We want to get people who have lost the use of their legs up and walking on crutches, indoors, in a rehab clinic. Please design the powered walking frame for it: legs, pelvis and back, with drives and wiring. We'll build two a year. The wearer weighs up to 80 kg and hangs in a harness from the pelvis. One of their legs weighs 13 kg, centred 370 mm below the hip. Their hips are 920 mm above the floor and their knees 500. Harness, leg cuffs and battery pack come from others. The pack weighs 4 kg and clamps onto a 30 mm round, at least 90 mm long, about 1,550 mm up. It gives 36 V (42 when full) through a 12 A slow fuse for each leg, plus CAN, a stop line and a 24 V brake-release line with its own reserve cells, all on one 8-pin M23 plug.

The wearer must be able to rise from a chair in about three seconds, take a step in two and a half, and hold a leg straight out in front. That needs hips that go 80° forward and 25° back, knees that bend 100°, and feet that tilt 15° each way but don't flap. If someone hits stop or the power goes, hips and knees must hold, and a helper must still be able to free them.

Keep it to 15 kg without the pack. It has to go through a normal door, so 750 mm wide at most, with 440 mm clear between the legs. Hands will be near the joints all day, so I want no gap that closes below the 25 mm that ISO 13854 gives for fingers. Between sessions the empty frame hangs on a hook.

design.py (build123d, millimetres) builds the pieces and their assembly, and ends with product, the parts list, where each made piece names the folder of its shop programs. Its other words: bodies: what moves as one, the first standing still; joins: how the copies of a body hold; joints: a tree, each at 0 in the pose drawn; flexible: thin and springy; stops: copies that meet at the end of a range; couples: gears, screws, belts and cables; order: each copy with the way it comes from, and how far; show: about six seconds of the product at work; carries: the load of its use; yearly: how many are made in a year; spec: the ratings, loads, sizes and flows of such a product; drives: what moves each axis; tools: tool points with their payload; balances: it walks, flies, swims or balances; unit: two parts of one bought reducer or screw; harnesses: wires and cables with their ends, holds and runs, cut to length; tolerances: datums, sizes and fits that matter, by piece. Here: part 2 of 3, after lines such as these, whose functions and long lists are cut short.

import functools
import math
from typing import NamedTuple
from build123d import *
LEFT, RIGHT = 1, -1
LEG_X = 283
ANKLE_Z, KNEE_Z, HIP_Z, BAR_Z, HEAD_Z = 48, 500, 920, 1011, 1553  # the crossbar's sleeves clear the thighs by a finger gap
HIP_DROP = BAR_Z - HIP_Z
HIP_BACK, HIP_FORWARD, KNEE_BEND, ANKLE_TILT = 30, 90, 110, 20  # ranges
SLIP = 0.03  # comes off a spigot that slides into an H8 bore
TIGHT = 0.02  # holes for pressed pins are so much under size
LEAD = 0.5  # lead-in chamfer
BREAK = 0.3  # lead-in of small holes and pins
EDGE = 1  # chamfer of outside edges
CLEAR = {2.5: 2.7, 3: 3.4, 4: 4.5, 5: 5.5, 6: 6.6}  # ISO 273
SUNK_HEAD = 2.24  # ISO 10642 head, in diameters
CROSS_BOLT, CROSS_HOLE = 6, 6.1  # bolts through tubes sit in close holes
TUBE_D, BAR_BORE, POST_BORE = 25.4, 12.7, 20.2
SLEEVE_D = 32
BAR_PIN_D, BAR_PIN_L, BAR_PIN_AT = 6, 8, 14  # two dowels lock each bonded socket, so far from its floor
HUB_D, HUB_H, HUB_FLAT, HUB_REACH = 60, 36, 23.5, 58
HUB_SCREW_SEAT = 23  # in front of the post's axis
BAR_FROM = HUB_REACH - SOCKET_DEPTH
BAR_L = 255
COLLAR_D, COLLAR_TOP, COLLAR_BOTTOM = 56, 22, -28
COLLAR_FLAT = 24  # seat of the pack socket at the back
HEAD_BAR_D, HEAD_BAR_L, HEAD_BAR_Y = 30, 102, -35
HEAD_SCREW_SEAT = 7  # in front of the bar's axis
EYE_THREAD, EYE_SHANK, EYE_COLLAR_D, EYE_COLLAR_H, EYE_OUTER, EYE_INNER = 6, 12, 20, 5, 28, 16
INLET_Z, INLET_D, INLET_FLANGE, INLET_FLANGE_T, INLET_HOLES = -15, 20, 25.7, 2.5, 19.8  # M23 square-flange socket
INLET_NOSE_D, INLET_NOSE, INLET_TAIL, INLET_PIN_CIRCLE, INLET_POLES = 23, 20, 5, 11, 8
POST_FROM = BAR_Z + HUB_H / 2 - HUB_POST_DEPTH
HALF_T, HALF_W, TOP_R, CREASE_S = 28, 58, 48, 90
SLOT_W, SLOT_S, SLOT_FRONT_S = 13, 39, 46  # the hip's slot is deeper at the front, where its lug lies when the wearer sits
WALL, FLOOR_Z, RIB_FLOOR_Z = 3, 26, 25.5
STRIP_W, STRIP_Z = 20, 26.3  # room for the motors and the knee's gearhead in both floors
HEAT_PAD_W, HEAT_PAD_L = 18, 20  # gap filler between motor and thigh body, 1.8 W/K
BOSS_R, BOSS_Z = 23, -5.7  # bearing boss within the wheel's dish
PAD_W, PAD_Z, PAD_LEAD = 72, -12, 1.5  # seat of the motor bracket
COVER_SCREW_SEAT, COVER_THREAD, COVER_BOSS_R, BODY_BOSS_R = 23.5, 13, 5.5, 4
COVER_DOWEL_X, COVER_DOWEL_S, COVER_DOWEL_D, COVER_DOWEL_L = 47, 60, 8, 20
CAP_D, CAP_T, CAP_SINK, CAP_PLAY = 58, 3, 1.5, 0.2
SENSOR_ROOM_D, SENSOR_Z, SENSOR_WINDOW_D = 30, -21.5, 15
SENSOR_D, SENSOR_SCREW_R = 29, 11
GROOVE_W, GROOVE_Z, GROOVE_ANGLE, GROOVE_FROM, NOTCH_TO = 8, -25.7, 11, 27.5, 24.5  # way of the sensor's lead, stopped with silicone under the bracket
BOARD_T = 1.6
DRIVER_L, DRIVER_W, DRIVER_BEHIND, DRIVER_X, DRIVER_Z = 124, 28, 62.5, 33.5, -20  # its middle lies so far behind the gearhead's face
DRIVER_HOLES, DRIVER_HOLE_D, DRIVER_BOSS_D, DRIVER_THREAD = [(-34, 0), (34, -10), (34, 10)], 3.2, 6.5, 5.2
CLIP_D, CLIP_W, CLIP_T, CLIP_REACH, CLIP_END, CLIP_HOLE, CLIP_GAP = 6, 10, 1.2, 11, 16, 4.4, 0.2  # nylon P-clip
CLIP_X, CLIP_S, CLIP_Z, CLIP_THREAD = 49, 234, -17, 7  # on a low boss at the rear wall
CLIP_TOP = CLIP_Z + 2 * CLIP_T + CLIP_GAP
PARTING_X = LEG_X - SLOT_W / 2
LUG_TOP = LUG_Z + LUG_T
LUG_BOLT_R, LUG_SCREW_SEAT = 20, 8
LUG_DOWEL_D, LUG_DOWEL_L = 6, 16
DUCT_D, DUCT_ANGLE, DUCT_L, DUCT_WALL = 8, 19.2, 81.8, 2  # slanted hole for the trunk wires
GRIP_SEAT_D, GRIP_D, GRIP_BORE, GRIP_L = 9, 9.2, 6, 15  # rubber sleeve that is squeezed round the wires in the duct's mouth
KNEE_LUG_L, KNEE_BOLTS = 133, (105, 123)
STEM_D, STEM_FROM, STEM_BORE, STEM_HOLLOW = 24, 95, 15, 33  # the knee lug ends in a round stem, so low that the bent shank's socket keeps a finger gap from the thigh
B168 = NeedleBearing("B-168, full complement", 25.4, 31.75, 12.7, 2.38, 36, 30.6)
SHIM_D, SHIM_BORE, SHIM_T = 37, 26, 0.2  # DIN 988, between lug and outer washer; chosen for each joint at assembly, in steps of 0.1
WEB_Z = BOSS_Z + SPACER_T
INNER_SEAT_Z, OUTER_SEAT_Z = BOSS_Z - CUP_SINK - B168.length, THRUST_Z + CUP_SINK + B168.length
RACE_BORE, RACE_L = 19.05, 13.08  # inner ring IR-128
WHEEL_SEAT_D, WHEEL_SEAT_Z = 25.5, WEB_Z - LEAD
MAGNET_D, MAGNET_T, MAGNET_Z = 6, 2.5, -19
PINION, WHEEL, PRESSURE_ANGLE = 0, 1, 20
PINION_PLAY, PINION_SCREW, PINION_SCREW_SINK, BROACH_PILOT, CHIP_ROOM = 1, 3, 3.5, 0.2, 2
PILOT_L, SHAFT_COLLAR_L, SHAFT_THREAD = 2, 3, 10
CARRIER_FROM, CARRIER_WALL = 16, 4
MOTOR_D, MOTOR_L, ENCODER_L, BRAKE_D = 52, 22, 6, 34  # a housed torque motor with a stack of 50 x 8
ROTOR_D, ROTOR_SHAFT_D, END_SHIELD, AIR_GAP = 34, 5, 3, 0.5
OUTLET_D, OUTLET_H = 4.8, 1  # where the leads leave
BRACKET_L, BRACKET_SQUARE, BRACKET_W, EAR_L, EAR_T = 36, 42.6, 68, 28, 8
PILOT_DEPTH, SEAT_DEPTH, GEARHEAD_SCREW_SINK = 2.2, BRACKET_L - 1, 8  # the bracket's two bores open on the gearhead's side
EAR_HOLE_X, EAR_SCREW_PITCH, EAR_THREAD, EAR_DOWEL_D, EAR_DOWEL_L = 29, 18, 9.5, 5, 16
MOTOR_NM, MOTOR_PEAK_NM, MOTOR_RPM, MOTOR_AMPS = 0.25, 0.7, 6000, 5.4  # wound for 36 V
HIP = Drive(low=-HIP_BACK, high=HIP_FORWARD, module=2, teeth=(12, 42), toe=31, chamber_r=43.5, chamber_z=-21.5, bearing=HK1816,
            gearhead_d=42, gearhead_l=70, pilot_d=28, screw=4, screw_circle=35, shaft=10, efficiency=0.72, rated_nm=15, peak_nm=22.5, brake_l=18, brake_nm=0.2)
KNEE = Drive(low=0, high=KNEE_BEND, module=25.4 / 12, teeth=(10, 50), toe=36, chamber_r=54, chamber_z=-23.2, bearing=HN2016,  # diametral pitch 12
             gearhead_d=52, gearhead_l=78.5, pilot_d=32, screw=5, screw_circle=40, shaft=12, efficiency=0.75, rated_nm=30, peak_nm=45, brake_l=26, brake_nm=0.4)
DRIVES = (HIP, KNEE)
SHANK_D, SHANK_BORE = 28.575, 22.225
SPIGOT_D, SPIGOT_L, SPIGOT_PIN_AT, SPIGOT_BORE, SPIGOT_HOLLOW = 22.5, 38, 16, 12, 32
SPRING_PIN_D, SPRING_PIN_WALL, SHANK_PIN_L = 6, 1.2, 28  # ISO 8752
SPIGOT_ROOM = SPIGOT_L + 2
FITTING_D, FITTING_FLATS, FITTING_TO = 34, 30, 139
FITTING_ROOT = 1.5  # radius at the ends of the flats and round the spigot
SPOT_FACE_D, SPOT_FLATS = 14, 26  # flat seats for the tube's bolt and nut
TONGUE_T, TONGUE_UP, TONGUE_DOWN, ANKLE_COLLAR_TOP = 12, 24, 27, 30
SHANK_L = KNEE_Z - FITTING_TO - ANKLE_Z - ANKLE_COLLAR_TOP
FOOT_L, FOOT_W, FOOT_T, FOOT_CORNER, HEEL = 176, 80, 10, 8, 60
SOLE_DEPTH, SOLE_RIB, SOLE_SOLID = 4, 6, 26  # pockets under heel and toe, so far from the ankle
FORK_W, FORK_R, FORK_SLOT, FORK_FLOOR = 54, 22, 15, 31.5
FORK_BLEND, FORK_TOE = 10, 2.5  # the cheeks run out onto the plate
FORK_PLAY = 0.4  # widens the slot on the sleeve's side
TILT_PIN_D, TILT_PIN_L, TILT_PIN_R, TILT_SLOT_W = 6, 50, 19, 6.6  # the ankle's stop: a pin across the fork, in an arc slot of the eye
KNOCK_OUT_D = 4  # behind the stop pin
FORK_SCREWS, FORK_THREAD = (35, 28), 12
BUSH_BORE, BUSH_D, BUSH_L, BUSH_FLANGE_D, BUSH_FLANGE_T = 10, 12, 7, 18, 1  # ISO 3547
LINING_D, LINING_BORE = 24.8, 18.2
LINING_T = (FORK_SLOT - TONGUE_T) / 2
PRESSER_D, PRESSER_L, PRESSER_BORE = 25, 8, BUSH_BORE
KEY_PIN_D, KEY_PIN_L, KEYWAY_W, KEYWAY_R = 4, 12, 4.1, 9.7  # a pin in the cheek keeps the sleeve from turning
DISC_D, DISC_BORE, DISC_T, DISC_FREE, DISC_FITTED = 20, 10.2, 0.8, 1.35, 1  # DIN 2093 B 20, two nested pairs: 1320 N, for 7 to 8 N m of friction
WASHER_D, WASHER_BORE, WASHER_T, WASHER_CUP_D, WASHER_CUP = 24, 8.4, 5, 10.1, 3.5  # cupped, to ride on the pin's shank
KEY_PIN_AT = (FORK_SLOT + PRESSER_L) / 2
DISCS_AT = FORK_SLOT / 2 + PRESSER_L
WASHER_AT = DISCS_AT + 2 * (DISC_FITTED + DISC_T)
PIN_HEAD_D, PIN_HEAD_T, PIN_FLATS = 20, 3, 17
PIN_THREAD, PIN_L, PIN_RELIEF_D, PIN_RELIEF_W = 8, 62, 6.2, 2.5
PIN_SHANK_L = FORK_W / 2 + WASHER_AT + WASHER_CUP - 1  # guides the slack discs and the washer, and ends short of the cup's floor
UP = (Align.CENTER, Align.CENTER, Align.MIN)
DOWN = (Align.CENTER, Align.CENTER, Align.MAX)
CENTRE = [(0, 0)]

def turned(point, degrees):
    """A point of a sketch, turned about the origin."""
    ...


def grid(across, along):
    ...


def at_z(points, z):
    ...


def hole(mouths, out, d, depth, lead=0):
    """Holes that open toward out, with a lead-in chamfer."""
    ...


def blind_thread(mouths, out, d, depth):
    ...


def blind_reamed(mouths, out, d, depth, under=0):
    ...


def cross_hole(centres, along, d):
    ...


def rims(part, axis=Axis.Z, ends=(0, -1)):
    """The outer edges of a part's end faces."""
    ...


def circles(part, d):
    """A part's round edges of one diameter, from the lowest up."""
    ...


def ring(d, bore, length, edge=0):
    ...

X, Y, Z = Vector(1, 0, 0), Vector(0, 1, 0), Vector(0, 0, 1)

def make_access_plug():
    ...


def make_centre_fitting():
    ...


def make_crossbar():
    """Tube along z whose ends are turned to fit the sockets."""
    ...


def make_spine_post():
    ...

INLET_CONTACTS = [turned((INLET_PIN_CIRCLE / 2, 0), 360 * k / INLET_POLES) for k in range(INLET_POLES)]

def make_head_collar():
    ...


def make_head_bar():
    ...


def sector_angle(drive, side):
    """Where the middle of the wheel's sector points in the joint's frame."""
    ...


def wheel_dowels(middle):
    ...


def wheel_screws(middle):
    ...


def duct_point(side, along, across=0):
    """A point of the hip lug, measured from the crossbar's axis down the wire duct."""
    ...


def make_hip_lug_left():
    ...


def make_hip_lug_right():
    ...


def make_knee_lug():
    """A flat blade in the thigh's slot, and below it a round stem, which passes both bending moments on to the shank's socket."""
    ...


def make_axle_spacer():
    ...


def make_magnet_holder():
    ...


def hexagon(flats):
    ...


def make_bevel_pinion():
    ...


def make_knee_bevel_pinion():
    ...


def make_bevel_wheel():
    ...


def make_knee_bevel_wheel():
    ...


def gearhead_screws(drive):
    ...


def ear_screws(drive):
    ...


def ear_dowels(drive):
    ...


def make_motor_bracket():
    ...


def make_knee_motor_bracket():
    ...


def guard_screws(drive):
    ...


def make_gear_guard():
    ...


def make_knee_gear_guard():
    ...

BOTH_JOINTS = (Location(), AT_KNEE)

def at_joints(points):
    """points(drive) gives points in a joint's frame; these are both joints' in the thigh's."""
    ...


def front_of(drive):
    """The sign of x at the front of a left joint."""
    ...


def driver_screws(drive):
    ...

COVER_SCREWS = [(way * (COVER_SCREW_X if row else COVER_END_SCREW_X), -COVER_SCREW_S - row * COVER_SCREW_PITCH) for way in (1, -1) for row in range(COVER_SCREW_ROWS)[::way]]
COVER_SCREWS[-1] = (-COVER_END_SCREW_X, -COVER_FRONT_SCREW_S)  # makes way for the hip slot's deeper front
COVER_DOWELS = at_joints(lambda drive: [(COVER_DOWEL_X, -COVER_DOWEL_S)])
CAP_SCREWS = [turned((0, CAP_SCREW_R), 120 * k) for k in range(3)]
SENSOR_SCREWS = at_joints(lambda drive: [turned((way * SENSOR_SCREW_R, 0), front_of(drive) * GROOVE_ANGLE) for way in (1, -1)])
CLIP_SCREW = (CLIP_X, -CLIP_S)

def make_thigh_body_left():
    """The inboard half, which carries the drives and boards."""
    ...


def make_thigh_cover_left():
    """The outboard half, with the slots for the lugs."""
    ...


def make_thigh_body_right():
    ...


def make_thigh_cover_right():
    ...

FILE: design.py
def make_sensor_cap():
    with BuildPart() as cap:
        Cylinder((CAP_D - CAP_PLAY) / 2, CAP_T, align=UP)
        chamfer(rims(cap), LEAD)
        with Locations(*at_z(CAP_SCREWS, CAP_T)):
            CounterSinkHole(CLEAR[3] / 2, SUNK_HEAD * 3 / 2, counter_sink_angle=90)
    return cap.part


def make_driver_board():
    with BuildPart() as board:
        Box(DRIVER_L, DRIVER_W, BOARD_T, align=UP)
        cross_hole(at_z(DRIVER_HOLES, 0), Z, DRIVER_HOLE_D)
    return board.part


SENSOR_HOLES = [(SENSOR_SCREW_R, 0), (-SENSOR_SCREW_R, 0)]


def make_sensor_board():
    with BuildPart() as board:
        Cylinder(SENSOR_D / 2, BOARD_T, align=UP)
        cross_hole(at_z(SENSOR_HOLES, 0), Z, CLEAR[2.5])
    return board.part


# ---------------------------------------------------------------- shank and foot

TUBE_BOLT = FITTING_TO + SPIGOT_PIN_AT


def slot_lead_in(mouth, width):
    """A vee along y that chamfers both lips of a slot."""
    with Locations(Location(mouth, (0, 45, 0))):
        side = (width + 2 * EDGE) / math.sqrt(2)
        Box(side, 2 * FORK_R, side, mode=Mode.SUBTRACT)


def make_shank_socket():
    """A closed ring round the knee lug's bonded stem, so that its bolts only lock it. z runs down the shank from the knee's axis."""
    with BuildPart() as socket:
        with Locations(Z * FITTING_TO):
            Cylinder(FITTING_D / 2, FITTING_TO - STEM_FROM, align=DOWN)
            chamfer(rims(socket), EDGE)
            Cylinder((SPIGOT_D - SLIP) / 2, SPIGOT_L, align=UP)
        fillet(circles(socket, SPIGOT_D - SLIP)[0], FITTING_ROOT)
        chamfer(rims(socket, ends=[-1]), EDGE)
        with BuildSketch(Plane.XZ):  # flats under the bolts
            with GridLocations(FITTING_FLATS + FITTING_D, 0, 2, 1):
                RectangleRounded(FITTING_D, 2 * KNEE_LUG_L, FITTING_ROOT)
        extrude(amount=FITTING_D, both=True, mode=Mode.SUBTRACT)
        hole([Z * STEM_FROM], -Z, STEM_D, KNEE_LUG_L - STEM_FROM, LEAD)
        hole([Z * (FITTING_TO + SPIGOT_L)], Z, SPIGOT_BORE, SPIGOT_HOLLOW)
        cross_hole([Z * s for s in (*KNEE_BOLTS, TUBE_BOLT)], X, CROSS_HOLE)
    return socket.part


def make_shank_tube():
    with BuildPart() as tube:
        Cylinder(SHANK_D / 2, SHANK_L, align=UP)
        Hole(SHANK_BORE / 2)
        hole([(0, 0, 0)], -Z, SPIGOT_D, SPIGOT_ROOM, LEAD)
        hole([Z * SHANK_L], Z, SPIGOT_D, SPIGOT_ROOM, FITTING_ROOT)
        cross_hole([Z * SPIGOT_PIN_AT], X, SPRING_PIN_D)
        cross_hole([Z * (SHANK_L - SPIGOT_PIN_AT)], X, CROSS_HOLE)
        for way in (X, -X):
            hole([Z * (SHANK_L - SPIGOT_PIN_AT) + way * SHANK_D / 2], way, SPOT_FACE_D, (SHANK_D - SPOT_FLATS) / 2)
    return tube.part


def tilt_slot():
    half = ANKLE_TILT - math.degrees((TILT_SLOT_W - TILT_PIN_D) / 2 / TILT_PIN_R)
    with BuildSketch(Plane.YZ) as slot:
        with BuildLine(mode=Mode.PRIVATE):
            arc = CenterArc((0, 0), TILT_PIN_R, -90 - half, 2 * half)
        SlotArc(arc, TILT_SLOT_W)
    return slot.sketch


def make_ankle_eye():
    with BuildPart() as eye:
        with Locations(Z * ANKLE_COLLAR_TOP):
            Cylinder(SHANK_D / 2, ANKLE_COLLAR_TOP + TONGUE_DOWN, align=DOWN)
            Cylinder((SPIGOT_D - SLIP) / 2, SPIGOT_L, align=UP)
        chamfer(rims(eye, ends=[-1]), EDGE)
        with Locations(Z * TONGUE_UP), GridLocations(TONGUE_T + SHANK_D, 0, 2, 1):
            Box(SHANK_D, SHANK_D, TONGUE_UP + TONGUE_DOWN, align=DOWN, mode=Mode.SUBTRACT)
        for way in (X, -X):
            hole([way * TONGUE_T / 2], way, BUSH_D, TONGUE_T, LEAD)
        hole([Z * (ANKLE_COLLAR_TOP + SPIGOT_L)], Z, SPIGOT_BORE, SPIGOT_HOLLOW)
        cross_hole([Z * (ANKLE_COLLAR_TOP + SPIGOT_PIN_AT)], X, SPRING_PIN_D)
        extrude(tilt_slot(), TONGUE_T, both=True, mode=Mode.SUBTRACT)
    return eye.part


FORK_H = ANKLE_Z - FOOT_T


def fork_outline():
    with BuildSketch(Plane.YZ) as outline:
        Circle(FORK_R)
        Rectangle(2 * FORK_R, FORK_H, align=(Align.CENTER, Align.MAX))
        with Locations((0, FORK_TOE + FORK_BLEND - FORK_H)):
            Rectangle(2 * (FORK_R + FORK_BLEND), FORK_TOE + FORK_BLEND, align=(Align.CENTER, Align.MAX))
            with GridLocations(2 * (FORK_R + FORK_BLEND), 0, 2, 1):
                Circle(FORK_BLEND, mode=Mode.SUBTRACT)
    return outline.sketch


def make_ankle_fork():
    """The origin is on the ankle's axis, +x outboard."""
    with BuildPart() as fork:
        extrude(fork_outline(), FORK_W / 2, both=True)
        chamfer(rims(fork, Axis.X), EDGE)
        with Locations((-FORK_PLAY / 2, 0, -FORK_FLOOR)):
            Box(FORK_SLOT + FORK_PLAY, FOOT_W, FORK_H + FORK_R, align=UP, mode=Mode.SUBTRACT)
        slot_lead_in((-FORK_PLAY / 2, 0, FORK_R), FORK_SLOT + FORK_PLAY)
        hole([X * FORK_W / 2], X, BUSH_BORE, FORK_W / 2, LEAD)
        hole([X * -FORK_W / 2], -X, PRESSER_D, FORK_W / 2, LEAD)
        blind_reamed([(-FORK_W / 2, 0, -TILT_PIN_R)], -X, TILT_PIN_D, TILT_PIN_L, TIGHT)
        cross_hole([Z * -TILT_PIN_R], X, KNOCK_OUT_D)
        hole([(-KEY_PIN_AT, 0, FORK_R)], Z, KEY_PIN_D - TIGHT, KEY_PIN_L, BREAK)
        blind_thread(at_z(grid(*FORK_SCREWS), -FORK_H), -Z, 5, FORK_THREAD)
    return fork.part


def foot_outline():
    with BuildSketch() as outline:
        with Locations((0, HEEL - FOOT_L / 2)):
            RectangleRounded(FOOT_W, FOOT_L, FOOT_CORNER)
    return outline.sketch


def sole_pockets():
    width = (FOOT_W - 3 * SOLE_RIB) / 2
    with BuildSketch() as pockets:
        for start, end in ((HEEL - FOOT_L + SOLE_RIB, -SOLE_SOLID), (SOLE_SOLID, HEEL - SOLE_RIB)):
            with Locations((0, (start + end) / 2)), GridLocations(width + SOLE_RIB, 0, 2, 1):
                RectangleRounded(width, end - start, FOOT_CORNER)
    return pockets.sketch


FOOT_SCREW_SINK = 0.3  # the heads stay off the floor


def make_foot_plate():
    with BuildPart() as plate:
        extrude(foot_outline(), FOOT_T)
        chamfer(rims(plate), EDGE)
        extrude(sole_pockets(), SOLE_DEPTH, mode=Mode.SUBTRACT)
        hole(at_z(grid(*FORK_SCREWS), 0), -Z, CLEAR[5], FOOT_T, (SUNK_HEAD * 5 - CLEAR[5]) / 2 + FOOT_SCREW_SINK)
    return plate.part


def make_ankle_pin():
    """The head bears on z = 0, the shank points to +z."""
    with BuildPart() as pin:
        Cylinder(PIN_HEAD_D / 2, PIN_HEAD_T, align=DOWN)
        Cylinder((BUSH_BORE - SLIP) / 2, PIN_SHANK_L, align=UP)
        chamfer(rims(pin), BREAK)
        Cylinder(PIN_RELIEF_D / 2, PIN_L, align=UP)
        with Locations(Z * PIN_L):
            Cylinder(PIN_THREAD / 2, PIN_L - PIN_SHANK_L - PIN_RELIEF_W, align=DOWN)
        chamfer(rims(pin, ends=[-1]), EDGE)
        Box(PIN_HEAD_D, PIN_FLATS, 2 * PIN_L, mode=Mode.INTERSECT)  # spanner flats
    return pin.part


def make_pressure_sleeve():
    with BuildPart() as sleeve:
        add(ring(PRESSER_D - 2 * SLIP, PRESSER_BORE, PRESSER_L, BREAK))
        with Locations(X * KEYWAY_R):
            Box(PRESSER_D, KEYWAY_W, PRESSER_L, align=(Align.MIN, Align.CENTER, Align.MIN), mode=Mode.SUBTRACT)
    return sleeve.part


def make_ankle_washer():
    with BuildPart() as washer:
        Cylinder(WASHER_D / 2, WASHER_T, align=UP)
        Hole(WASHER_BORE / 2)
        hole([(0, 0, 0)], -Z, WASHER_CUP_D, WASHER_CUP, BREAK)
    return washer.part


def make_friction_washer():
    return ring(LINING_D, LINING_BORE, LINING_T)


# ---------------------------------------------------------------- bought parts

CAP_HEADS = {2.5: (4.5, 2), 3: (5.5, 2.5), 4: (7, 3), 5: (8.5, 4), 6: (10, 5)}  # ISO 4762: head, key
BUTTON_HEADS = {3: (5.7, 1.65, 2), 6: (10.5, 3.3, 4)}  # ISO 7380: head, height, key
LOCK_NUTS = {6: (10, 5.2, 7), 8: (13, 6.8, 9.2)}  # ISO 7040: flats, hexagon's height, height


def hex_socket(top, key, depth):
    extrude(Plane.XY.offset(top) * hexagon(key), depth, dir=-Z, mode=Mode.SUBTRACT)


def screw_shank(d, length):
    with BuildPart() as shank:
        Cylinder(d / 2, length, align=DOWN)
        chamfer(rims(shank, ends=[0]), 0.1 * d)
    return shank.part


def make_cap_screw(d, length):
    head, key = CAP_HEADS[d]
    with BuildPart() as screw:
        Cylinder(head / 2, d, align=UP)
        chamfer(rims(screw, ends=[-1]), 0.08 * d)
        add(screw_shank(d, length))
        hex_socket(d, key, 0.55 * d)
    return screw.part


def make_sunk_screw(d, length, key):
    with BuildPart() as screw:
        Cone(d / 2, SUNK_HEAD * d / 2, (SUNK_HEAD - 1) * d / 2, align=DOWN)
        add(screw_shank(d, length))
        hex_socket(0, key, 0.4 * d)
    return screw.part


def make_button_screw(d, length):
    head, height, key = BUTTON_HEADS[d]
    with BuildPart() as screw:
        with BuildSketch(Plane.XZ):
            with BuildLine():
                rim = Polyline((0.6 * key, height), (0, height), (0, 0), (head / 2, 0), (head / 2, d / 12))
                RadiusArc(rim @ 1, rim @ 0, -d)
            make_face()
        revolve(axis=Axis.Z)
        add(screw_shank(d, length))
        hex_socket(height, key, d / 3)
    return screw.part


def make_needle_cup(bearing):
    with BuildPart() as cup:
        Cylinder(bearing.d / 2, bearing.length)
        fillet(rims(cup), 0.8 * bearing.wall)
        Cylinder(bearing.d / 2 - bearing.wall, bearing.length - 2 * bearing.wall, mode=Mode.SUBTRACT)
        Hole(bearing.bore / 2 + 0.2 * bearing.needle_d)
    return cup.part


def make_needles(bearing):
    middle, room = (bearing.bore + bearing.needle_d) / 2, bearing.length - 2 * bearing.wall
    with BuildPart() as needles:
        Cylinder(middle + 0.25 * bearing.needle_d, room - 0.2)  # the cage, or what keeps a full complement in its cup
        Hole(middle - 0.2 * bearing.needle_d)
        with PolarLocations(middle, bearing.needles):
            Cylinder(bearing.needle_d / 2 - 0.01, room - 0.4 * bearing.needle_d - 0.6)
    return needles.part


def make_inner_ring():
    with BuildPart() as race:
        add(ring(B168.bore, RACE_BORE, RACE_L))
        chamfer(circles(race, RACE_BORE), EDGE)
    return race.part


def make_lock_nut(d):
    flats, hexagon, height = LOCK_NUTS[d]
    with BuildPart() as nut:
        Cylinder(0.47 * flats, height, align=UP)
        fillet(rims(nut, ends=[-1]), 0.8)
        with BuildSketch():
            RegularPolygon(flats / 2, 6, major_radius=False)
        extrude(amount=hexagon)
        Hole(d / 2)
    return nut.part


def make_dowel(d, length):
    with BuildPart() as pin:
        Cylinder(d / 2, length, align=UP)
        chamfer(rims(pin), min(d, length) / 10)
    return pin.part


def make_spring_pin(length):
    with BuildPart() as pin:
        Cylinder(SPRING_PIN_D / 2, length, align=DOWN)
        chamfer(pin.edges().filter_by(GeomType.CIRCLE), 1.3, SPRING_PIN_WALL / 2)
        Hole(SPRING_PIN_D / 2 - SPRING_PIN_WALL)
        with Locations(Y * -SPRING_PIN_D / 2):
            Box(0.12 * SPRING_PIN_D, SPRING_PIN_D, length, align=DOWN, mode=Mode.SUBTRACT)
    return pin.part


def make_eye_bolt():
    wire = (EYE_OUTER - EYE_INNER) / 2
    with BuildPart() as bolt:
        Cylinder(EYE_COLLAR_D / 2, EYE_COLLAR_H, align=UP)
        chamfer(rims(bolt, ends=[-1]), EYE_COLLAR_H / 2)
        add(screw_shank(EYE_THREAD, EYE_SHANK))
        with Locations(Z * (EYE_OUTER / 2 + 2)):
            Torus((EYE_OUTER - wire) / 2, wire / 2, rotation=(90, 0, 0))
    return bolt.part


def make_pack_socket():
    """The flange bears on z = 0, the plug comes from +z."""
    with BuildPart() as socket:
        with BuildSketch():
            RectangleRounded(INLET_FLANGE, INLET_FLANGE, 2.5)
        extrude(amount=INLET_FLANGE_T)
        cross_hole(at_z(grid(INLET_HOLES, INLET_HOLES), 0), Z, CLEAR[2.5])
        Cylinder(INLET_D / 2 - 0.1, INLET_TAIL, align=DOWN)
        Cylinder(INLET_NOSE_D / 2, INLET_NOSE, align=UP)
        hole([Z * INLET_NOSE], Z, INLET_NOSE_D - 3, 10, LEAD)
        with Locations(*INLET_CONTACTS):
            Cylinder(1, INLET_NOSE - 3, align=UP)
        with Locations(Y * (INLET_NOSE_D / 2 - 1.5)):  # key
            Box(1.5, 1.5, INLET_NOSE - 1, align=UP)
    return socket.part


def make_bush():
    with BuildPart() as bush:
        Cylinder(BUSH_D / 2, BUSH_L - BUSH_FLANGE_T, align=DOWN)
        chamfer(rims(bush, ends=[0]), 0.3)
        Cylinder(BUSH_FLANGE_D / 2, BUSH_FLANGE_T, align=UP)
        Hole(BUSH_BORE / 2)
    return bush.part


def make_disc_spring():
    """At its free height: the inner edge lies on z = 0, the outer one presses toward +z."""
    with BuildPart() as disc:
        with BuildSketch(Plane.XZ):
            Polygon((DISC_BORE / 2, 0), (DISC_D / 2, DISC_FREE - DISC_T), (DISC_D / 2, DISC_FREE), (DISC_BORE / 2, DISC_T), align=None)
        revolve(axis=Axis.Z)
    return disc.part


def make_cable_clip():
    """Drawn shut: the bundle runs along y above the origin, the screw is at +x."""
    loop, bend = (CLIP_D + CLIP_T) / 2, 1 + CLIP_T / 2
    middle, upper = loop + CLIP_T / 2, 1.5 * CLIP_T + CLIP_GAP
    fall = math.degrees(math.asin((middle - upper - bend) / (loop + bend)))
    knee = (loop + bend) * math.cos(math.radians(fall))
    with BuildPart() as clip:
        with BuildLine(Plane.XZ) as path:
            Line((CLIP_END, CLIP_T / 2), (0, CLIP_T / 2))
            CenterArc((0, middle), loop, -90, -270 - fall)
            CenterArc((knee, upper + bend), bend, 180 - fall, 90 + fall)
            Line((knee, upper), (CLIP_END, upper))
        with BuildSketch(Plane((CLIP_END, 0, CLIP_T / 2), Y, -X)):
            Rectangle(CLIP_W, CLIP_T)
        sweep(path=path.line)
        cross_hole([X * CLIP_REACH], Z, CLIP_HOLE)
        fillet(clip.edges().filter_by(Axis.Z).group_by(Axis.X)[-1], 0.4 * CLIP_W)
    return clip.part


# The gearmotors have the sizes and ratings of their class, not of one catalogue number
# The parts of each share one origin: the gearhead's face, with the shaft toward -z.

def outlets(drive):
    end = drive.gearhead_l + MOTOR_L
    return {"motor": end - MOTOR_L / 2, "encoder": end + ENCODER_L / 2, "brake": end + ENCODER_L + drive.brake_l / 2}


def make_gearhead(drive):
    with BuildPart() as case:
        Cylinder(drive.gearhead_d / 2, drive.gearhead_l, align=UP)
        Cylinder((drive.pilot_d - SLIP) / 2, PILOT_L, align=DOWN)
        chamfer(rims(case, ends=(0, 1, 2)), LEAD)
        Hole(drive.collar_d / 2 + SLIP)
        hole([Z * (drive.gearhead_l - CARRIER_WALL + 0.1)], Z, drive.gearhead_d - 2 * CARRIER_WALL, drive.gearhead_l - CARRIER_WALL - CARRIER_FROM + 0.2)
        hole(at_z(gearhead_screws(drive), 0), -Z, drive.screw, 2 * drive.screw)
    return case.part


def make_gearhead_output(drive):
    end = drive.gearhead_l - CARRIER_WALL
    with BuildPart() as output:
        extrude(hexagon(drive.shaft), drive.shaft_l, dir=-Z)
        chamfer(rims(output, ends=[0]), LEAD)
        with Locations(Z * CARRIER_FROM):
            Cylinder(drive.collar_d / 2, CARRIER_FROM + SHAFT_COLLAR_L, align=DOWN)
            Cylinder(drive.gearhead_d / 2 - CARRIER_WALL - AIR_GAP, end - CARRIER_FROM, align=UP)
        hole([Z * -drive.shaft_l], -Z, PINION_SCREW, SHAFT_THREAD)
        hole([Z * end], Z, ROTOR_SHAFT_D + 1, 10)
    return output.part


def motor_can(drive, d, start, length, lead):
    with BuildPart() as can:
        with Locations(Z * (drive.gearhead_l + start)):
            Cylinder(d / 2, length, align=UP)
        chamfer(rims(can), LEAD)
        with Locations(Plane(Z * outlets(drive)[lead], z_dir=X)):
            Cylinder(OUTLET_D / 2, d / 2 + OUTLET_H, align=UP)
        hole([Z * (outlets(drive)["brake"] + 1)], Z, ROTOR_SHAFT_D + 2 * SLIP, outlets(drive)["brake"])
    return can.part


def make_motor_stator(drive):
    with BuildPart() as stator:
        add(motor_can(drive, MOTOR_D, 0, MOTOR_L, "motor"))
        hole([Z * (drive.gearhead_l + MOTOR_L - END_SHIELD)], Z, ROTOR_D + 2 * AIR_GAP, MOTOR_L - 2 * END_SHIELD)
    return stator.part


def make_motor_rotor(drive):
    end = outlets(drive)["brake"]
    with BuildPart() as rotor:
        with Locations(Z * (drive.gearhead_l + MOTOR_L / 2)):
            Cylinder(ROTOR_D / 2, MOTOR_L - 2 * END_SHIELD - 0.2)
        with Locations(Z * end):
            Cylinder(ROTOR_SHAFT_D / 2, end - drive.gearhead_l + CARRIER_WALL + 8, align=DOWN)
    return rotor.part


def make_motor_encoder(drive):
    return motor_can(drive, MOTOR_D, MOTOR_L, ENCODER_L, "encoder")


def make_motor_brake(drive):
    return motor_can(drive, BRAKE_D, MOTOR_L + ENCODER_L, drive.brake_l, "brake")


def make_heat_pad():
    """As the motor, whose axis is y, presses it onto the body's floor."""
    with BuildPart() as pad:
        Box(HEAT_PAD_W, HEAT_PAD_L, STRIP_Z, align=DOWN)
        cross_hole([(0, 0, 0)], Y, MOTOR_D)
    return pad.part


# ---------------------------------------------------------------- places

def facing(origin, z_dir, x_dir=Z):
    return Plane(origin=origin, x_dir=x_dir, z_dir=z_dir).location


FLIP = Rot(0, 180, 0)
SIDES = (LEFT, RIGHT)
LEGS = ("left", "right")
THIGHS = [facing((side * PARTING_X, 0, HIP_Z), X * side, Y * side) for side in SIDES]
ANKLES = [facing((side * LEG_X, 0, ANKLE_Z), X * -side) for side in SIDES]  # z inboard, x up
# The four driven joints, each with its motor along -y; FRONTS says which way its x points.
JOINT_NAMES = [f"{leg} {joint}" for leg in LEGS for joint in ("hip", "knee")]
JOINTS = [thigh * end for thigh in THIGHS for end in BOTH_JOINTS]
JOINT_DRIVES = 2 * DRIVES
FRONTS = [side * front_of(drive) for side in SIDES for drive in DRIVES]
MOTORS = [joint * facing(Y * -drive.gearhead_s, -Y, X * front) for joint, drive, front in zip(JOINTS, JOINT_DRIVES, FRONTS)]
BRACKETS = [joint * facing(Y * -drive.gearhead_s, -Y, X) for joint, drive in zip(JOINTS, JOINT_DRIVES)]
SECTORS = [joint * Rot(0, 0, sector_angle(drive, SIDES[k // 2])) for k, (joint, drive) in enumerate(zip(JOINTS, JOINT_DRIVES))]
HIPS, KNEES = slice(0, None, 2), slice(1, None, 2)
GRIPS = [thigh * facing((*duct_point(side, DUCT_L), SLOT_W / 2), (*turned((0, 1), side * DUCT_ANGLE), 0)) for thigh, side in zip(THIGHS, SIDES)]  # z up the duct
INLET = facing((0, COLLAR_FLAT, HEAD_Z + INLET_Z), Y, X)


def in_thighs(points, z):
    """Places in both legs, for points of the left thigh."""
    return [thigh * Pos(side * x, y, z) for thigh, side in zip(THIGHS, SIDES) for x, y in points]


def in_joints(points, z):
    return [joint * Pos(x, y, z) for joint in JOINTS for x, y in points]


def on_sectors(points, z):
    return [sector * Pos(x, y, z) for sector in SECTORS for x, y in points]


def on_motors(station):
    return [motor * Pos(Z * (station(drive) - drive.gearhead_s)) for motor, drive in zip(MOTORS, JOINT_DRIVES)]


def pinion_clock(k):
    """How far joint k's pinion is turned, so that its teeth stand in the wheel's gaps."""
    drive = JOINT_DRIVES[k]
    return 90 + 180 / drive.teeth[PINION] + drive.bevel_ratio * (sector_angle(drive, SIDES[k // 2]) + 90)


def pinion_bearings(joints, drive):
    return [motor * Pos(Z * (row * drive.bearing.length - SEAT_DEPTH)) for motor in MOTORS[joints] for row in (0.5, 1.5)]


def gearhead_screw_places(joints, drive):
    return [motor * Pos(x, y, GEARHEAD_SCREW_SINK - BRACKET_L) * FLIP for motor in MOTORS[joints] for x, y in gearhead_screws(drive)]


def shank_bolts(way, stations, flats):
    """Places on the inboard (-1) or outboard (1) side of the shanks' bolt holes."""
    return [facing((side * (LEG_X + way * flats / 2), 0, KNEE_Z - s), X * side * way, Y) for side in SIDES for s in stations]


def copies(piece, places):
    return [place * piece for place in places]


if __name__ == "__main__":
    bearings = [joint * Pos(Z * z) for joint in JOINTS for z in (INNER_SEAT_Z + B168.length / 2, OUTER_SEAT_Z - B168.length / 2)]
    clocks = [Rot(0, 0, pinion_clock(k)) for k in range(len(JOINTS))]
    outputs = [motor * clock for motor, clock in zip(MOTORS, clocks)]
    pinions = [apex * clock for apex, clock in zip(on_motors(lambda drive: 0), clocks)]
    assembly = Compound(children=[
        Location(Z * BAR_Z) * make_centre_fitting(),  # Centre fitting-1
        *copies(make_crossbar(), [facing((side * BAR_FROM, 0, BAR_Z), X * side, Z) for side in SIDES]),  # Crossbar
        *copies(make_dowel(BAR_PIN_D, BAR_PIN_L), [facing((side * (BAR_FROM + s), way * SLEEVE_D / 2, BAR_Z), Y * -way, X) for side in SIDES for s in (BAR_PIN_AT, BAR_L - BAR_PIN_AT) for way in (1, -1)]),  # Crossbar pin

        *copies(make_access_plug(), [*in_thighs([(0, HIP_DROP)], LUG_TOP), Pos(Z * (BAR_Z - HUB_H / 2)) * FLIP]),  # Access plug
        Location(Z * POST_FROM) * make_spine_post(),  # Spine post-1
        facing((0, -HUB_SCREW_SEAT, BAR_Z), -Y) * make_cap_screw(6, 50),  # Post screw-1
        Location(Z * HEAD_Z) * make_head_collar(),  # Head collar-1
        Location((0, HEAD_BAR_Y, HEAD_Z), (0, 90, 0)) * make_head_bar(),  # Head bar-1
        facing((0, HEAD_BAR_Y - HEAD_SCREW_SEAT, HEAD_Z), -Y) * make_cap_screw(6, 65),  # Head screw-1
        Location(Z * (HEAD_Z + COLLAR_TOP)) * make_eye_bolt(),  # Eye bolt-1
        INLET * make_pack_socket(),  # Pack socket-1
        *copies(make_cap_screw(2.5, 6), [INLET * Pos(x, y, INLET_FLANGE_T) for x, y in grid(INLET_HOLES, INLET_HOLES)]),  # Socket screw
        THIGHS[0] * make_hip_lug_left(),  # Hip lug left-1
        THIGHS[1] * make_hip_lug_right(),  # Hip lug right-1
        *copies(ring(GRIP_D, GRIP_BORE, GRIP_L), GRIPS),  # Duct sleeve
        THIGHS[0] * make_thigh_body_left(),  # Thigh body left-1
        THIGHS[1] * make_thigh_body_right(),  # Thigh body right-1
        THIGHS[0] * make_thigh_cover_left(),  # Thigh cover left-1
        THIGHS[1] * make_thigh_cover_right(),  # Thigh cover right-1
        *copies(make_cap_screw(4, 35), in_thighs(COVER_SCREWS, COVER_SCREW_SEAT)),  # Cover screw
        *copies(make_dowel(COVER_DOWEL_D, COVER_DOWEL_L), in_thighs(COVER_DOWELS, -COVER_DOWEL_L / 2)),  # Cover dowel
        *copies(make_needle_cup(B168), bearings),  # Axle bearing cup
        *copies(make_needles(B168), bearings),  # Axle bearing needles
        *copies(make_inner_ring(), [joint * Pos(Z * z) for joint in JOINTS for z in (WHEEL_SEAT_Z - RACE_L, LUG_TOP)]),  # Inner ring
        *copies(make_axle_spacer(), [joint * Pos(Z * z) for joint in JOINTS for z in (BOSS_Z, LUG_TOP + SHIM_T)]),  # Axle spacer
        *copies(ring(SHIM_D, SHIM_BORE, SHIM_T), in_joints(CENTRE, LUG_TOP)),  # Axle shim
        *copies(make_magnet_holder(), JOINTS),  # Magnet holder
        *copies(make_dowel(MAGNET_D, MAGNET_T), in_joints(CENTRE, MAGNET_Z)),  # Sensor magnet
        *copies(make_bevel_wheel(), [sector * FLIP * Rot(0, 0, 180) for sector in SECTORS[HIPS]]),  # Bevel wheel
        *copies(make_knee_bevel_wheel(), [sector * FLIP * Rot(0, 0, 180) for sector in SECTORS[KNEES]]),  # Knee bevel wheel
        *copies(make_dowel(LUG_DOWEL_D, LUG_DOWEL_L), on_sectors(wheel_dowels(0), WEB_Z + LEAD)),  # Wheel dowel
        *copies(make_cap_screw(4, 12), on_sectors(wheel_screws(0), LUG_SCREW_SEAT)),  # Wheel screw
        *copies(make_gear_guard(), JOINTS[HIPS]),  # Gear guard
        *copies(make_knee_gear_guard(), JOINTS[KNEES]),  # Knee gear guard
        *copies(make_button_screw(3, 6), in_thighs(at_joints(guard_screws), 0)),  # Guard screw
        *copies(make_bevel_pinion(), pinions[HIPS]),  # Bevel pinion
        *copies(make_knee_bevel_pinion(), pinions[KNEES]),  # Knee bevel pinion
        *copies(make_cap_screw(PINION_SCREW, 35), [place * FLIP for place in on_motors(lambda drive: drive.toe + PINION_SCREW_SINK)]),  # Pinion screw
        *copies(make_needle_cup(HIP.bearing), pinion_bearings(HIPS, HIP)),  # Needle bearing cup
        *copies(make_needles(HIP.bearing), pinion_bearings(HIPS, HIP)),  # Needle bearing needles
        *copies(make_gearhead(HIP), MOTORS[HIPS]),  # Gearhead
        *copies(make_gearhead_output(HIP), outputs[HIPS]),  # Gearhead output
        *copies(make_motor_stator(HIP), MOTORS[HIPS]),  # Motor stator
        *copies(make_motor_rotor(HIP), MOTORS[HIPS]),  # Motor rotor
        *copies(make_motor_brake(HIP), MOTORS[HIPS]),  # Motor brake
        *copies(make_motor_encoder(HIP), MOTORS[HIPS]),  # Motor encoder
        *copies(make_motor_bracket(), BRACKETS[HIPS]),  # Motor bracket
        *copies(make_cap_screw(HIP.screw, 35), gearhead_screw_places(HIPS, HIP)),  # Gearhead screw
        *copies(make_needle_cup(KNEE.bearing), pinion_bearings(KNEES, KNEE)),  # Knee needle bearing cup
        *copies(make_needles(KNEE.bearing), pinion_bearings(KNEES, KNEE)),  # Knee needle bearing needles
        *copies(make_gearhead(KNEE), MOTORS[KNEES]),  # Knee gearhead
        *copies(make_gearhead_output(KNEE), outputs[KNEES]),  # Knee gearhead output
        *copies(make_motor_stator(KNEE), MOTORS[KNEES]),  # Knee motor stator
        *copies(make_motor_rotor(KNEE), MOTORS[KNEES]),  # Knee motor rotor
        *copies(make_motor_brake(KNEE), MOTORS[KNEES]),  # Knee motor brake
        *copies(make_motor_encoder(KNEE), MOTORS[KNEES]),  # Knee motor encoder
        *copies(make_knee_motor_bracket(), BRACKETS[KNEES]),  # Knee motor bracket
        *copies(make_cap_screw(KNEE.screw, 35), gearhead_screw_places(KNEES, KNEE)),  # Knee gearhead screw
        *copies(make_heat_pad(), in_thighs(at_joints(lambda drive: [(0, -drive.motor_s - MOTOR_L / 2)]), 0)),  # Heat pad
        *copies(make_dowel(EAR_DOWEL_D, EAR_DOWEL_L), in_thighs(at_joints(ear_dowels), PAD_Z - EAR_DOWEL_L / 2)),  # Bracket dowel
        *copies(make_cap_screw(4, 16), in_thighs(at_joints(ear_screws), PAD_Z + EAR_T)),  # Bracket screw
        *copies(make_driver_board(), [joint * facing((front * DRIVER_X, -drive.gearhead_s - DRIVER_BEHIND, DRIVER_Z), Z, -Y) for joint, drive, front in zip(JOINTS, JOINT_DRIVES, FRONTS)]),  # Driver board
        *copies(make_cap_screw(3, 6), in_thighs(at_joints(driver_screws), DRIVER_Z + BOARD_T)),  # Driver screw
        *copies(make_sensor_board(), [joint * Location(Z * (SENSOR_Z - BOARD_T), (0, 0, front * GROOVE_ANGLE)) for joint, front in zip(JOINTS, FRONTS)]),  # Sensor board
        *copies(make_cap_screw(2.5, 4), [place * FLIP for place in in_thighs(SENSOR_SCREWS, SENSOR_Z - BOARD_T)]),  # Sensor screw
        *copies(make_sensor_cap(), [place * FLIP for place in in_joints(CENTRE, CAP_SINK - HALF_T)]),  # Sensor cap
        *copies(make_sunk_screw(3, 8, 2), [place * FLIP for place in in_joints(CAP_SCREWS, CAP_SINK - HALF_T - CAP_T)]),  # Cap screw
        *copies(make_cable_clip(), [place * Rot(180, 0, turn) for place, turn in zip(in_thighs([(CLIP_X - CLIP_REACH, -CLIP_S)], CLIP_TOP), (0, 180))]),  # Cable clip
        *copies(make_cap_screw(4, 8), in_thighs([CLIP_SCREW], CLIP_TOP)),  # Clip screw
        *copies(make_knee_lug(), JOINTS[KNEES]),  # Knee lug
        *copies(make_shank_socket(), [Pos(side * LEG_X, 0, KNEE_Z) * FLIP for side in SIDES]),  # Shank socket
        *copies(make_button_screw(CROSS_BOLT, 40), shank_bolts(-1, KNEE_BOLTS, FITTING_FLATS)),  # Shank bolt
        *copies(make_button_screw(CROSS_BOLT, 35), shank_bolts(-1, [TUBE_BOLT], SPOT_FLATS)),  # Tube bolt
        *copies(make_lock_nut(CROSS_BOLT), shank_bolts(1, KNEE_BOLTS, FITTING_FLATS) + shank_bolts(1, [TUBE_BOLT], SPOT_FLATS)),  # Shank nut
        *copies(make_shank_tube(), [Pos(side * LEG_X, 0, ANKLE_Z + ANKLE_COLLAR_TOP) for side in SIDES]),  # Shank tube
        *copies(make_ankle_eye(), [Pos(side * LEG_X, 0, ANKLE_Z) for side in SIDES]),  # Ankle eye
        *copies(make_spring_pin(SHANK_PIN_L), [Pos(Z * (ANKLE_COLLAR_TOP + SPIGOT_PIN_AT)) * ankle * Pos(Z * SHANK_PIN_L / 2) for ankle in ANKLES]),  # Shank pin
        *copies(make_bush(), [ankle * turn * Pos(Z * TONGUE_T / 2) for ankle in ANKLES for turn in (Location(), FLIP)]),  # Ankle bush
        *copies(make_friction_washer(), [ankle * turn * Pos(Z * TONGUE_T / 2) for ankle in ANKLES for turn in (Location(), FLIP)]),  # Friction washer
        *copies(make_ankle_fork(), [facing((side * LEG_X, 0, ANKLE_Z), Z, X * side) for side in SIDES]),  # Ankle fork
        *copies(make_ankle_pin(), [ankle * Pos(Z * -FORK_W / 2) for ankle in ANKLES]),  # Ankle pin
        *copies(make_dowel(TILT_PIN_D, TILT_PIN_L), [Pos(Z * -TILT_PIN_R) * ankle * Pos(Z * (FORK_W / 2 - TILT_PIN_L)) for ankle in ANKLES]),  # Ankle stop pin
        *copies(make_pressure_sleeve(), [ankle * Pos(Z * FORK_SLOT / 2) for ankle in ANKLES]),  # Pressure sleeve
        *copies(make_dowel(KEY_PIN_D, KEY_PIN_L), [ankle * facing((FORK_R, 0, KEY_PIN_AT), -X) for ankle in ANKLES]),  # Sleeve pin
        *copies(make_disc_spring(), [ankle * Pos(Z * (DISCS_AT + WASHER_AT) / 2) * turn for ankle in ANKLES for turn in (FLIP * Pos(Z * DISC_T), FLIP, Location(), Pos(Z * DISC_T))]),  # Disc spring
        *copies(make_ankle_washer(), [ankle * Pos(Z * WASHER_AT) for ankle in ANKLES]),  # Ankle washer
        *copies(make_lock_nut(PIN_THREAD), [ankle * Pos(Z * (WASHER_AT + WASHER_T)) for ankle in ANKLES]),  # Ankle nut
        *copies(make_foot_plate(), [Pos(X * side * LEG_X) for side in SIDES]),  # Foot plate
        *copies(make_sunk_screw(5, 20, 3), [Pos(side * LEG_X + x, y, FOOT_SCREW_SINK) * FLIP for side in SIDES for x, y in grid(*FORK_SCREWS)]),  # Foot screw
    ])


# ---------------------------------------------------------------- the product

def of(k, *names, each=1):
    """The copies of these pieces that belong to leg or joint number k."""
    return [f"{name}-{k * each + i + 1}" for name in names for i in range(each)]


def piece_name(drive, name):
    return name if drive is HIP else f"Knee {name.lower()}"


def own(k, *names, each=1):
    """The same for joint k's pieces of which hip and knee have each their own size."""
    return of(k // 2, *[piece_name(JOINT_DRIVES[k], name) for name in names], each=each)


def spot(place, x=0, y=0, z=0):
    return [round(v, 3) for v in (place * Pos(x, y, z)).position]


def way(place, x=0, y=0, z=0):
    return [round(v, 4) for v in (place * Pos(x, y, z)).position - place.position]


def put(names, direction, travel=40):
    return {"put": names, "from": list(direction), "travel": travel}


LUGS = ("Hip lug left-1", "Knee lug-1", "Hip lug right-1", "Knee lug-2")
TUBE_NUTS = ("Shank nut-5", "Shank nut-6")
MOTOR_CASE = ("Gearhead", "Motor stator", "Motor brake", "Motor encoder")
NEEDLE_BEARING = ("Needle bearing cup", "Needle bearing needles")
AXLE_BEARING = ("Axle bearing cup", "Axle bearing needles")


def leg_bodies(n):
    leg, knee = LEGS[n], 2 * n + 1
    thigh = [f"Thigh body {leg}-1", f"Thigh cover {leg}-1", *of(n, "Cover screw", each=len(COVER_SCREWS)), *of(n, "Cable clip", "Clip screw")]
    shank = [*of(n, "Knee lug", "Knee bevel wheel", "Shank socket", "Shank tube", "Tube bolt", "Ankle eye", "Shank pin"), TUBE_NUTS[n],
             *of(n, "Shank bolt", "Shank nut", "Ankle bush", "Friction washer", each=2),
             *of(knee, "Magnet holder", "Sensor magnet", "Axle shim"), *of(knee, "Inner ring", "Axle spacer", each=2), *of(knee, "Wheel dowel", "Wheel screw", each=3)]
    foot = [*of(n, "Foot plate", "Ankle fork", "Ankle pin", "Ankle stop pin", "Pressure sleeve", "Sleeve pin", "Ankle washer", "Ankle nut"),
            *of(n, "Disc spring", "Foot screw", each=4)]
    bodies = {f"{leg} thigh": thigh, f"{leg} shank": shank, f"{leg} foot": foot}
    for k in (2 * n, knee):
        thigh += [*own(k, *MOTOR_CASE, "Motor bracket", "Gear guard"), *own(k, *NEEDLE_BEARING, each=2), *own(k, "Gearhead screw", each=4),
                  *of(k, "Driver board", "Sensor board", "Sensor cap", "Cover dowel", "Heat pad"), *of(k, *AXLE_BEARING, "Bracket dowel", "Sensor screw", "Guard screw", each=2),
                  *of(k, "Cap screw", "Driver screw", each=3), *of(k, "Bracket screw", each=4)]
        bodies[f"{JOINT_NAMES[k]} pinion"] = own(k, "Gearhead output", "Bevel pinion") + of(k, "Pinion screw")
        bodies[f"{JOINT_NAMES[k]} rotor"] = own(k, "Motor rotor")
    return bodies


def leg_joints(n):
    leg, x = LEGS[n], SIDES[n] * LEG_X
    return [
        {"name": f"{leg} hip", "type": "hinge", "on": "pelvis", "moves": f"{leg} thigh", "at": [x, 0, HIP_Z], "axis": [-1, 0, 0], "range": [-HIP_BACK, HIP_FORWARD]},
        {"name": f"{leg} knee", "type": "hinge", "on": f"{leg} thigh", "moves": f"{leg} shank", "at": [x, 0, KNEE_Z], "axis": [1, 0, 0], "range": [0, KNEE_BEND]},
        {"name": f"{leg} ankle", "type": "hinge", "on": f"{leg} shank", "moves": f"{leg} foot", "at": [x, 0, ANKLE_Z], "axis": [-1, 0, 0], "range": [-ANKLE_TILT, ANKLE_TILT],
         "holds_by": [f"Friction washer-{2 * n + 1}", f"Pressure sleeve-{n + 1}"], "after": {f"{leg} hip": 30, f"{leg} knee": 60}},
        *[{"name": f"{JOINT_NAMES[k]} {part}", "type": "hinge", "on": f"{leg} thigh", "moves": f"{JOINT_NAMES[k]} {part}", "at": spot(MOTORS[k], z=z), "axis": way(MOTORS[k], z=-1)}
          for k in (2 * n, 2 * n + 1) for part, z in (("pinion", 0), ("rotor", JOINT_DRIVES[k].gearhead_l))]]


def leg_stops(n):
    leg = LEGS[n]
    return [*[{"joint": JOINT_NAMES[k], "at": end, "between": [*own(k, "Bevel wheel"), f"Thigh body {leg}-1"]}
              for k, drive in enumerate(DRIVES, 2 * n) for end in (drive.low, drive.high)],
            *[{"joint": f"{leg} ankle", "at": tilt, "between": of(n, "Ankle eye", "Ankle stop pin")} for tilt in (-ANKLE_TILT, ANKLE_TILT)]]


def leg_joins(n):
    body, cover, bar, eye = f"Thigh body {LEGS[n]}-1", f"Thigh cover {LEGS[n]}-1", f"Crossbar-{n + 1}", f"Ankle eye-{n + 1}"
    cups = of(n, "Axle bearing cup", each=4)
    pressed = {body: cups[::2] + of(n, "Cover dowel", each=2) + of(n, "Bracket dowel", each=4),
               cover: cups[1::2],
               LUGS[2 * n]: of(n, "Duct sleeve", "Access plug"),
               bar: of(n, "Crossbar pin", each=4),
               f"Ankle fork-{n + 1}": of(n, "Ankle stop pin", "Sleeve pin"),
               eye: of(n, "Ankle bush", each=2) + of(n, "Shank pin")}
    glued = {bar: ["Centre fitting-1", LUGS[2 * n]], f"Shank socket-{n + 1}": of(n, "Knee lug", "Shank tube"),  # retaining compound
             eye: of(n, "Friction washer", each=2),  # epoxy
             body: of(n, "Heat pad", each=2)}  # it cures in place
    for k in (2 * n, 2 * n + 1):
        wheel, bracket = own(k, "Bevel wheel", "Motor bracket")
        pressed |= {bracket: own(k, "Needle bearing cup", each=2), wheel: of(k, "Wheel dowel", each=3)}
        glued |= {f"Magnet holder-{k + 1}": [*of(k, "Sensor magnet"), LUGS[k]], LUGS[k]: of(k, "Inner ring", each=2)}
    return [[piece, seat, how] for how, seats in (("press", pressed), ("glue", glued)) for seat, pieces in seats.items() for piece in pieces]


def joint_groups(k):
    """A gearmotor with its bracket and pinion, and a lug with its wheel, guard, inner rings and magnet."""
    nose, out, inboard, bearings = way(MOTORS[k], z=-1), way(JOINTS[k], z=1), way(JOINTS[k], z=-1), own(k, *NEEDLE_BEARING, each=2)
    return [
        {"group": f"{JOINT_NAMES[k]} bracket", "steps": [{"put": own(k, "Motor bracket")}, *[put(bearings[row::2], way(MOTORS[k], z=1)) for row in range(2)]]},
        {"group": f"{JOINT_NAMES[k]} drive", "steps": [
            {"put": own(k, *MOTOR_CASE, "Gearhead output", "Motor rotor")}, put([f"@{JOINT_NAMES[k]} bracket"], nose, 50),
            put(own(k, "Gearhead screw", each=4), nose), put(own(k, "Bevel pinion"), nose), put(of(k, "Pinion screw"), nose)]},
        {"group": f"{JOINT_NAMES[k]} axle", "steps": [
            {"put": own(k, "Bevel wheel")}, put(of(k, "Wheel dowel", each=3), out), put(own(k, "Gear guard"), out), put([LUGS[k]], out),
            put(of(k, "Wheel screw", each=3), out), put(of(2 * k, "Inner ring"), inboard), put(of(2 * k + 1, "Inner ring"), out),
            put(of(k, "Magnet holder"), inboard), put(of(k, "Sensor magnet"), inboard)]}]


def meshing(k):
    """The guard is screwed down over the greased wheel, and the drive lowered into mesh, onto its gap filler."""
    out = way(JOINTS[k], z=1)
    return [put(of(k, "Guard screw", each=2), out), put(of(k, "Heat pad"), out, 70), put([f"@{JOINT_NAMES[k]} drive"], out, 70), put(of(k, "Bracket screw", each=4), out)]


def leg_groups(n):
    leg, out, joints = LEGS[n], X * SIDES[n], (2 * n, 2 * n + 1)
    bushes, linings = (of(n, name, each=2) for name in ("Ankle bush", "Friction washer"))
    return [
        *[group for k in joints for group in joint_groups(k)],
        {"group": f"{leg} foot", "steps": [{"put": of(n, "Ankle fork")}, put(of(n, "Sleeve pin"), Z), put(of(n, "Foot plate"), -Z), put(of(n, "Foot screw", each=4), -Z)]},
        {"group": f"{leg} shank", "steps": [
            {"put": of(n, "Ankle eye")}, put(bushes[:1], -out), put(bushes[1:], out), put(linings[:1], -out), put(linings[1:], out),
            put([f"@{leg} foot"], -Z, 70), put(of(n, "Ankle pin"), out, 70), put(of(n, "Pressure sleeve"), -out), *[put([disc], -out) for disc in of(n, "Disc spring", each=4)],
            put(of(n, "Ankle washer"), -out), put(of(n, "Ankle nut"), -out), put(of(n, "Ankle stop pin"), -out, 60),
            put(of(n, "Shank tube"), Z, 50), put(of(n, "Shank pin"), out),
            put(of(n, "Shank socket"), Z, 50), put(of(n, "Tube bolt"), -out), put([TUBE_NUTS[n]], out)]},
        {"group": f"{leg} cover", "steps": [{"put": [f"Thigh cover {leg}-1"]}, *[put(of(2 * k + 1, *AXLE_BEARING), -out) for k in joints]]},
        {"group": f"{leg} thigh", "steps": [
            {"put": [f"Thigh body {leg}-1"]}, *[put(of(2 * k, *AXLE_BEARING), out) for k in joints],
            put(of(n, "Cover dowel", each=2) + of(n, "Bracket dowel", each=4), out),
            put(of(n, "Driver board", each=2), out), put(of(n, "Driver screw", each=6), out),
            put(of(n, "Sensor board", each=2), -out), put(of(n, "Sensor screw", each=4), -out),
            put(of(n, "Sensor cap", each=2), -out), put(of(n, "Cap screw", each=6), -out),
            put(of(n, "Axle spacer", each=4)[::2], out), put([f"@{leg} knee axle"], out, 70), *meshing(joints[1])]}]


def closing(n):
    leg, out = LEGS[n], X * SIDES[n]
    return [put([f"@{leg} thigh"], -out, 50), *meshing(2 * n), put(of(n, "Cable clip"), out), put(of(n, "Clip screw"), out),
            put(of(n, "Axle shim", each=2), out), put(of(n, "Axle spacer", each=4)[1::2], out),
            put([f"@{leg} cover"], out), put(of(n, "Cover screw", each=len(COVER_SCREWS)), out, 50),
            put([f"@{leg} shank"], -Z, 50), put(of(n, "Shank bolt", each=2), -out, 50), put(of(n, "Shank nut", each=2), out)]


# The pelvis is built and wired first, with the hip axles on it. A thigh then goes onto its axle from inboard, and comes off again at two plugs.
ORDER = [
    *leg_groups(0), *leg_groups(1),
    {"put": ["Centre fitting-1"]}, put(["Spine post-1"], Z), put(["Post screw-1"], -Y, 60),
    put(["Head collar-1"], Z, 50), put(["Head bar-1"], -Y), put(["Head screw-1"], -Y, 80), put(["Eye bolt-1"], Z),
    *[step for n, (leg, side) in enumerate(zip(LEGS, SIDES)) for step in (
        put(of(n, "Crossbar"), X * side, 50), put([f"@{leg} hip axle"], X * side, 60),
        put(of(n, "Crossbar pin", each=4)[::2], Y), put(of(n, "Crossbar pin", each=4)[1::2], -Y))],
    put(["Pack socket-1"], Y), put(of(0, "Socket screw", each=4), Y), put(["Access plug-3"], -Z),
    *[step for n, side in enumerate(SIDES) for step in (put(of(n, "Duct sleeve"), way(GRIPS[n], z=-1), 20), put(of(n, "Access plug"), X * side))],
    *closing(0), *closing(1)]

# +36V: from the pack's battery by the pack socket; feeds the motors and each board's 3.3 V converter. A leg draws 10.8 A at the motors' rating
#   and 23.5 A at both peaks (hip 8.3, knee 15.1), which the pack's 12 A time-lag fuse for each leg, rated 63 V DC, bears for seconds.
#   The AWG16 silicone wires behind it bear 21.7 A, and 17.4 where four share a braid. Each board has its own 8 A time-lag fuse.
# SAFE: 36 V behind the pack's stop button, 0.8 A, fused there at 2 A; without it the 12 V gate drivers are dead and the brakes close.
# FREE: 24 V from the pack's hold-to-release button and its reserve cells, 1 A, fused there at 2 A. It opens the brakes only while SAFE is dead,
#   and the motors with it. The controllers read both lines.
# On each joint's driver: J1 and J7 power and signals in, J2 and J8 the same out (hip to knee), J3 motor, J4 Hall sensors, encoder and thermistor, J5 brake, J6 axle sensor.
POWER = [("+36V", 2, "red"), ("GND", 1, "black")]
SIGNALS = [("SAFE", 0.4, "orange"), ("CANH", 0.05, "yellow"), ("CANL", 0.05, "green"), ("FREE", 0.5, "blue")]  # the CAN pair is twisted under the braid too
INLET_PINS = [(1, 2, 5, 6, 7, 8), (4, 3, 5, 6, 7, 8)]  # of these nets, for the left and the right leg
CUT = {"post": 549, "crossbar": 393, "hip loop": 369, "to the brake": 88, "to the gearhead": 92, "trunk power": 46, "trunk signals": 65,
       "hip power": 85, "hip signals": 82, "link": 82, "knee power": 92, "knee signals": 98,
       "motor": (52, 60), "brake": (44, 52), "encoder": (32, 32), "sensor": 25, "sensor plug": (72, 75)}  # free lengths; pairs are for hip and knee


def by_joint(k, front, s, z):
    """A point so far to the front of joint k's motor, along it, and outboard."""
    return spot(JOINTS[k], FRONTS[k] * front, -s, z)


def over_board(k, along, z, aside=0):
    """A point above joint k's driver, measured from the board's middle."""
    drive = JOINT_DRIVES[k]
    return by_joint(k, DRIVER_X + aside, drive.gearhead_s + DRIVER_BEHIND + along, z)


def bus_wires(starts, end, amps):
    power = [(net, f"{end} power.{pin}", f"AWG16 silicone {colour}", amps) for net, pin, colour in POWER]
    signals = [(net, f"{end} signals.{pin}", f"AWG26 silicone {colour}", load) for pin, (net, load, colour) in enumerate(SIGNALS, 1)]
    return [[net, start, *rest] for start, (net, *rest) in zip(starts, power + signals)]


def bus_plugs(end, k, refs, **words):
    return {f"{end} {part}": {"board": f"Driver board-{k + 1}", "ref": ref, **words} for part, ref in zip(("power", "signals"), refs)}


def trunk():
    """Down the post and along the crossbar; at each hip it wraps the lug's eye, and a U behind the drives takes up the slack. From there it lies still, over the hip's brake to the front."""
    ends = {"pack": {"on": "Pack socket-1", "by": "solder", "at": spot(INLET, z=-INLET_TAIL), "out": way(INLET, z=-1),
                     "pins": {str(k): spot(INLET, x, y, -INLET_TAIL) for k, (x, y) in enumerate(INLET_CONTACTS, 1)}}}
    holds = {"fork": {"at": [0, 0, BAR_Z + 45], "along": [0, 0, -1]}}
    slack = [[5 * (-1) ** k, 0, HEAD_Z - 60 - 45 * k] for k in range(10)]  # lets the socket be drawn out for soldering
    runs, wires = [{"cover": "braid", "via": ["pack", CUT["post"], [0, 0, HEAD_Z + INLET_Z - 8], *slack, "fork"]}], []
    for n, (leg, side) in enumerate(zip(LEGS, SIDES)):
        k, lane, clipped = 2 * n, CLIP_REACH - CLIP_X, f"Cable clip-{n + 1}"
        in_bar = [[side * (BAR_FROM + s), 0, BAR_Z] for s in (BAR_PIN_AT, BAR_L - BAR_PIN_AT)]
        loop = [(-30, 0, 6.5), (-31, 60, 8), (-35, 120, 13), (lane, 200, 19), (lane, 268, 20), (lane, 283, 14), (lane, 289, 0), (lane, 283, -14), (lane, 268, -20)]
        rising, past_motor = [(lane, 214, -14), (-33, 202, 2), (-20, 193, 16)], [(22, 186, 19), (31, 172, 18), (28, 152, 17)]
        ends |= bus_plugs(leg, k, ("J1", "J7"), fitted_in_place=True, after=f"Guard screw-{2 * k + 1}")
        holds[f"{leg} duct"] = {"by": f"Duct sleeve-{n + 1}", "at": spot(GRIPS[n], z=GRIP_L / 2), "along": way(GRIPS[n], z=-1), "after": f"Duct sleeve-{n + 1}"}
        holds[f"{leg} clip"] = {"by": clipped, "at": by_joint(k, lane, CLIP_S, CLIP_TOP - CLIP_T - CLIP_D / 2), "along": [0, 0, 1], "after": clipped}
        holds[f"{leg} crossing"] = {"by": "glue", "on": f"Motor brake-{n + 1}", "at": by_joint(k, 0, 191, (BRAKE_D + CLIP_D + 1) / 2), "along": [0, -1, 0], "after": clipped}
        holds[f"{leg} tie"] = {"tie": f"Gearhead-{n + 1}", "at": by_joint(k, 19, 128, 15.5), "along": [0, 0, 1], "after": clipped}
        runs += [{"cover": "braid", "via": ["fork", CUT["crossbar"], [side * TUBE_D / 2, 0, BAR_Z + 2], *in_bar, spot(GRIPS[n], z=DUCT_L - 12), f"{leg} duct",
                                            CUT["hip loop"], *[by_joint(k, *point) for point in loop], f"{leg} clip",
                                            CUT["to the brake"], *[by_joint(k, *point) for point in rising], f"{leg} crossing",
                                            CUT["to the gearhead"], *[by_joint(k, *point) for point in past_motor], f"{leg} tie"]},
                 [f"{leg} tie", CUT["trunk power"], over_board(k, -35, 18, -7), f"{leg} power"],
                 [f"{leg} tie", CUT["trunk signals"], over_board(k, -48, 14, -6), f"{leg} signals"]]
        wires += bus_wires([f"pack.{pin}" for pin in INLET_PINS[n]], leg, 2 * MOTOR_AMPS)
    return {"name": "Trunk", "after": "Crossbar pin-8", "ends": ends, "holds": holds, "runs": runs, "wires": wires}


def link(n):
    """Carries the bus on from the hip's driver to the knee's, along the front wall."""
    hip, knee, body = 2 * n, 2 * n + 1, f"Thigh body {LEGS[n]}-1"
    starts = [f"hip power.{pin}" for _, pin, _ in POWER] + [f"hip signals.{pin + 1}" for pin in range(len(SIGNALS))]
    return {"name": f"{LEGS[n].capitalize()} link", "after": f"Driver screw-{6 * n + 1}",
            "ends": bus_plugs("hip", hip, ("J2", "J8")) | bus_plugs("knee", knee, ("J1", "J7")),
            "holds": {hold: {"by": "glue", "on": body, "at": by_joint(hip, HALF_W - WALL - 3, s, -6), "along": [0, 0, -1]} for hold, s in (("upper", 168), ("lower", 244))},
            "runs": [["hip power", CUT["hip power"], over_board(hip, -10, 18, 2), over_board(hip, 8, 13, 17), "upper"],
                     ["hip signals", CUT["hip signals"], over_board(hip, -8, 11, 3), over_board(hip, 8, 10, 15), "upper"],
                     {"cover": "twisted", "via": ["upper", CUT["link"], by_joint(hip, 44, 196, -6), "lower"]},
                     ["lower", CUT["knee power"], over_board(knee, 0, 4, 9), over_board(knee, -28, 16, 3), "knee power"],
                     ["lower", CUT["knee signals"], over_board(knee, 0, -2, 10), over_board(knee, -40, 4, 9), "knee signals"]],
            "wires": bus_wires(starts, "knee", MOTOR_AMPS)}
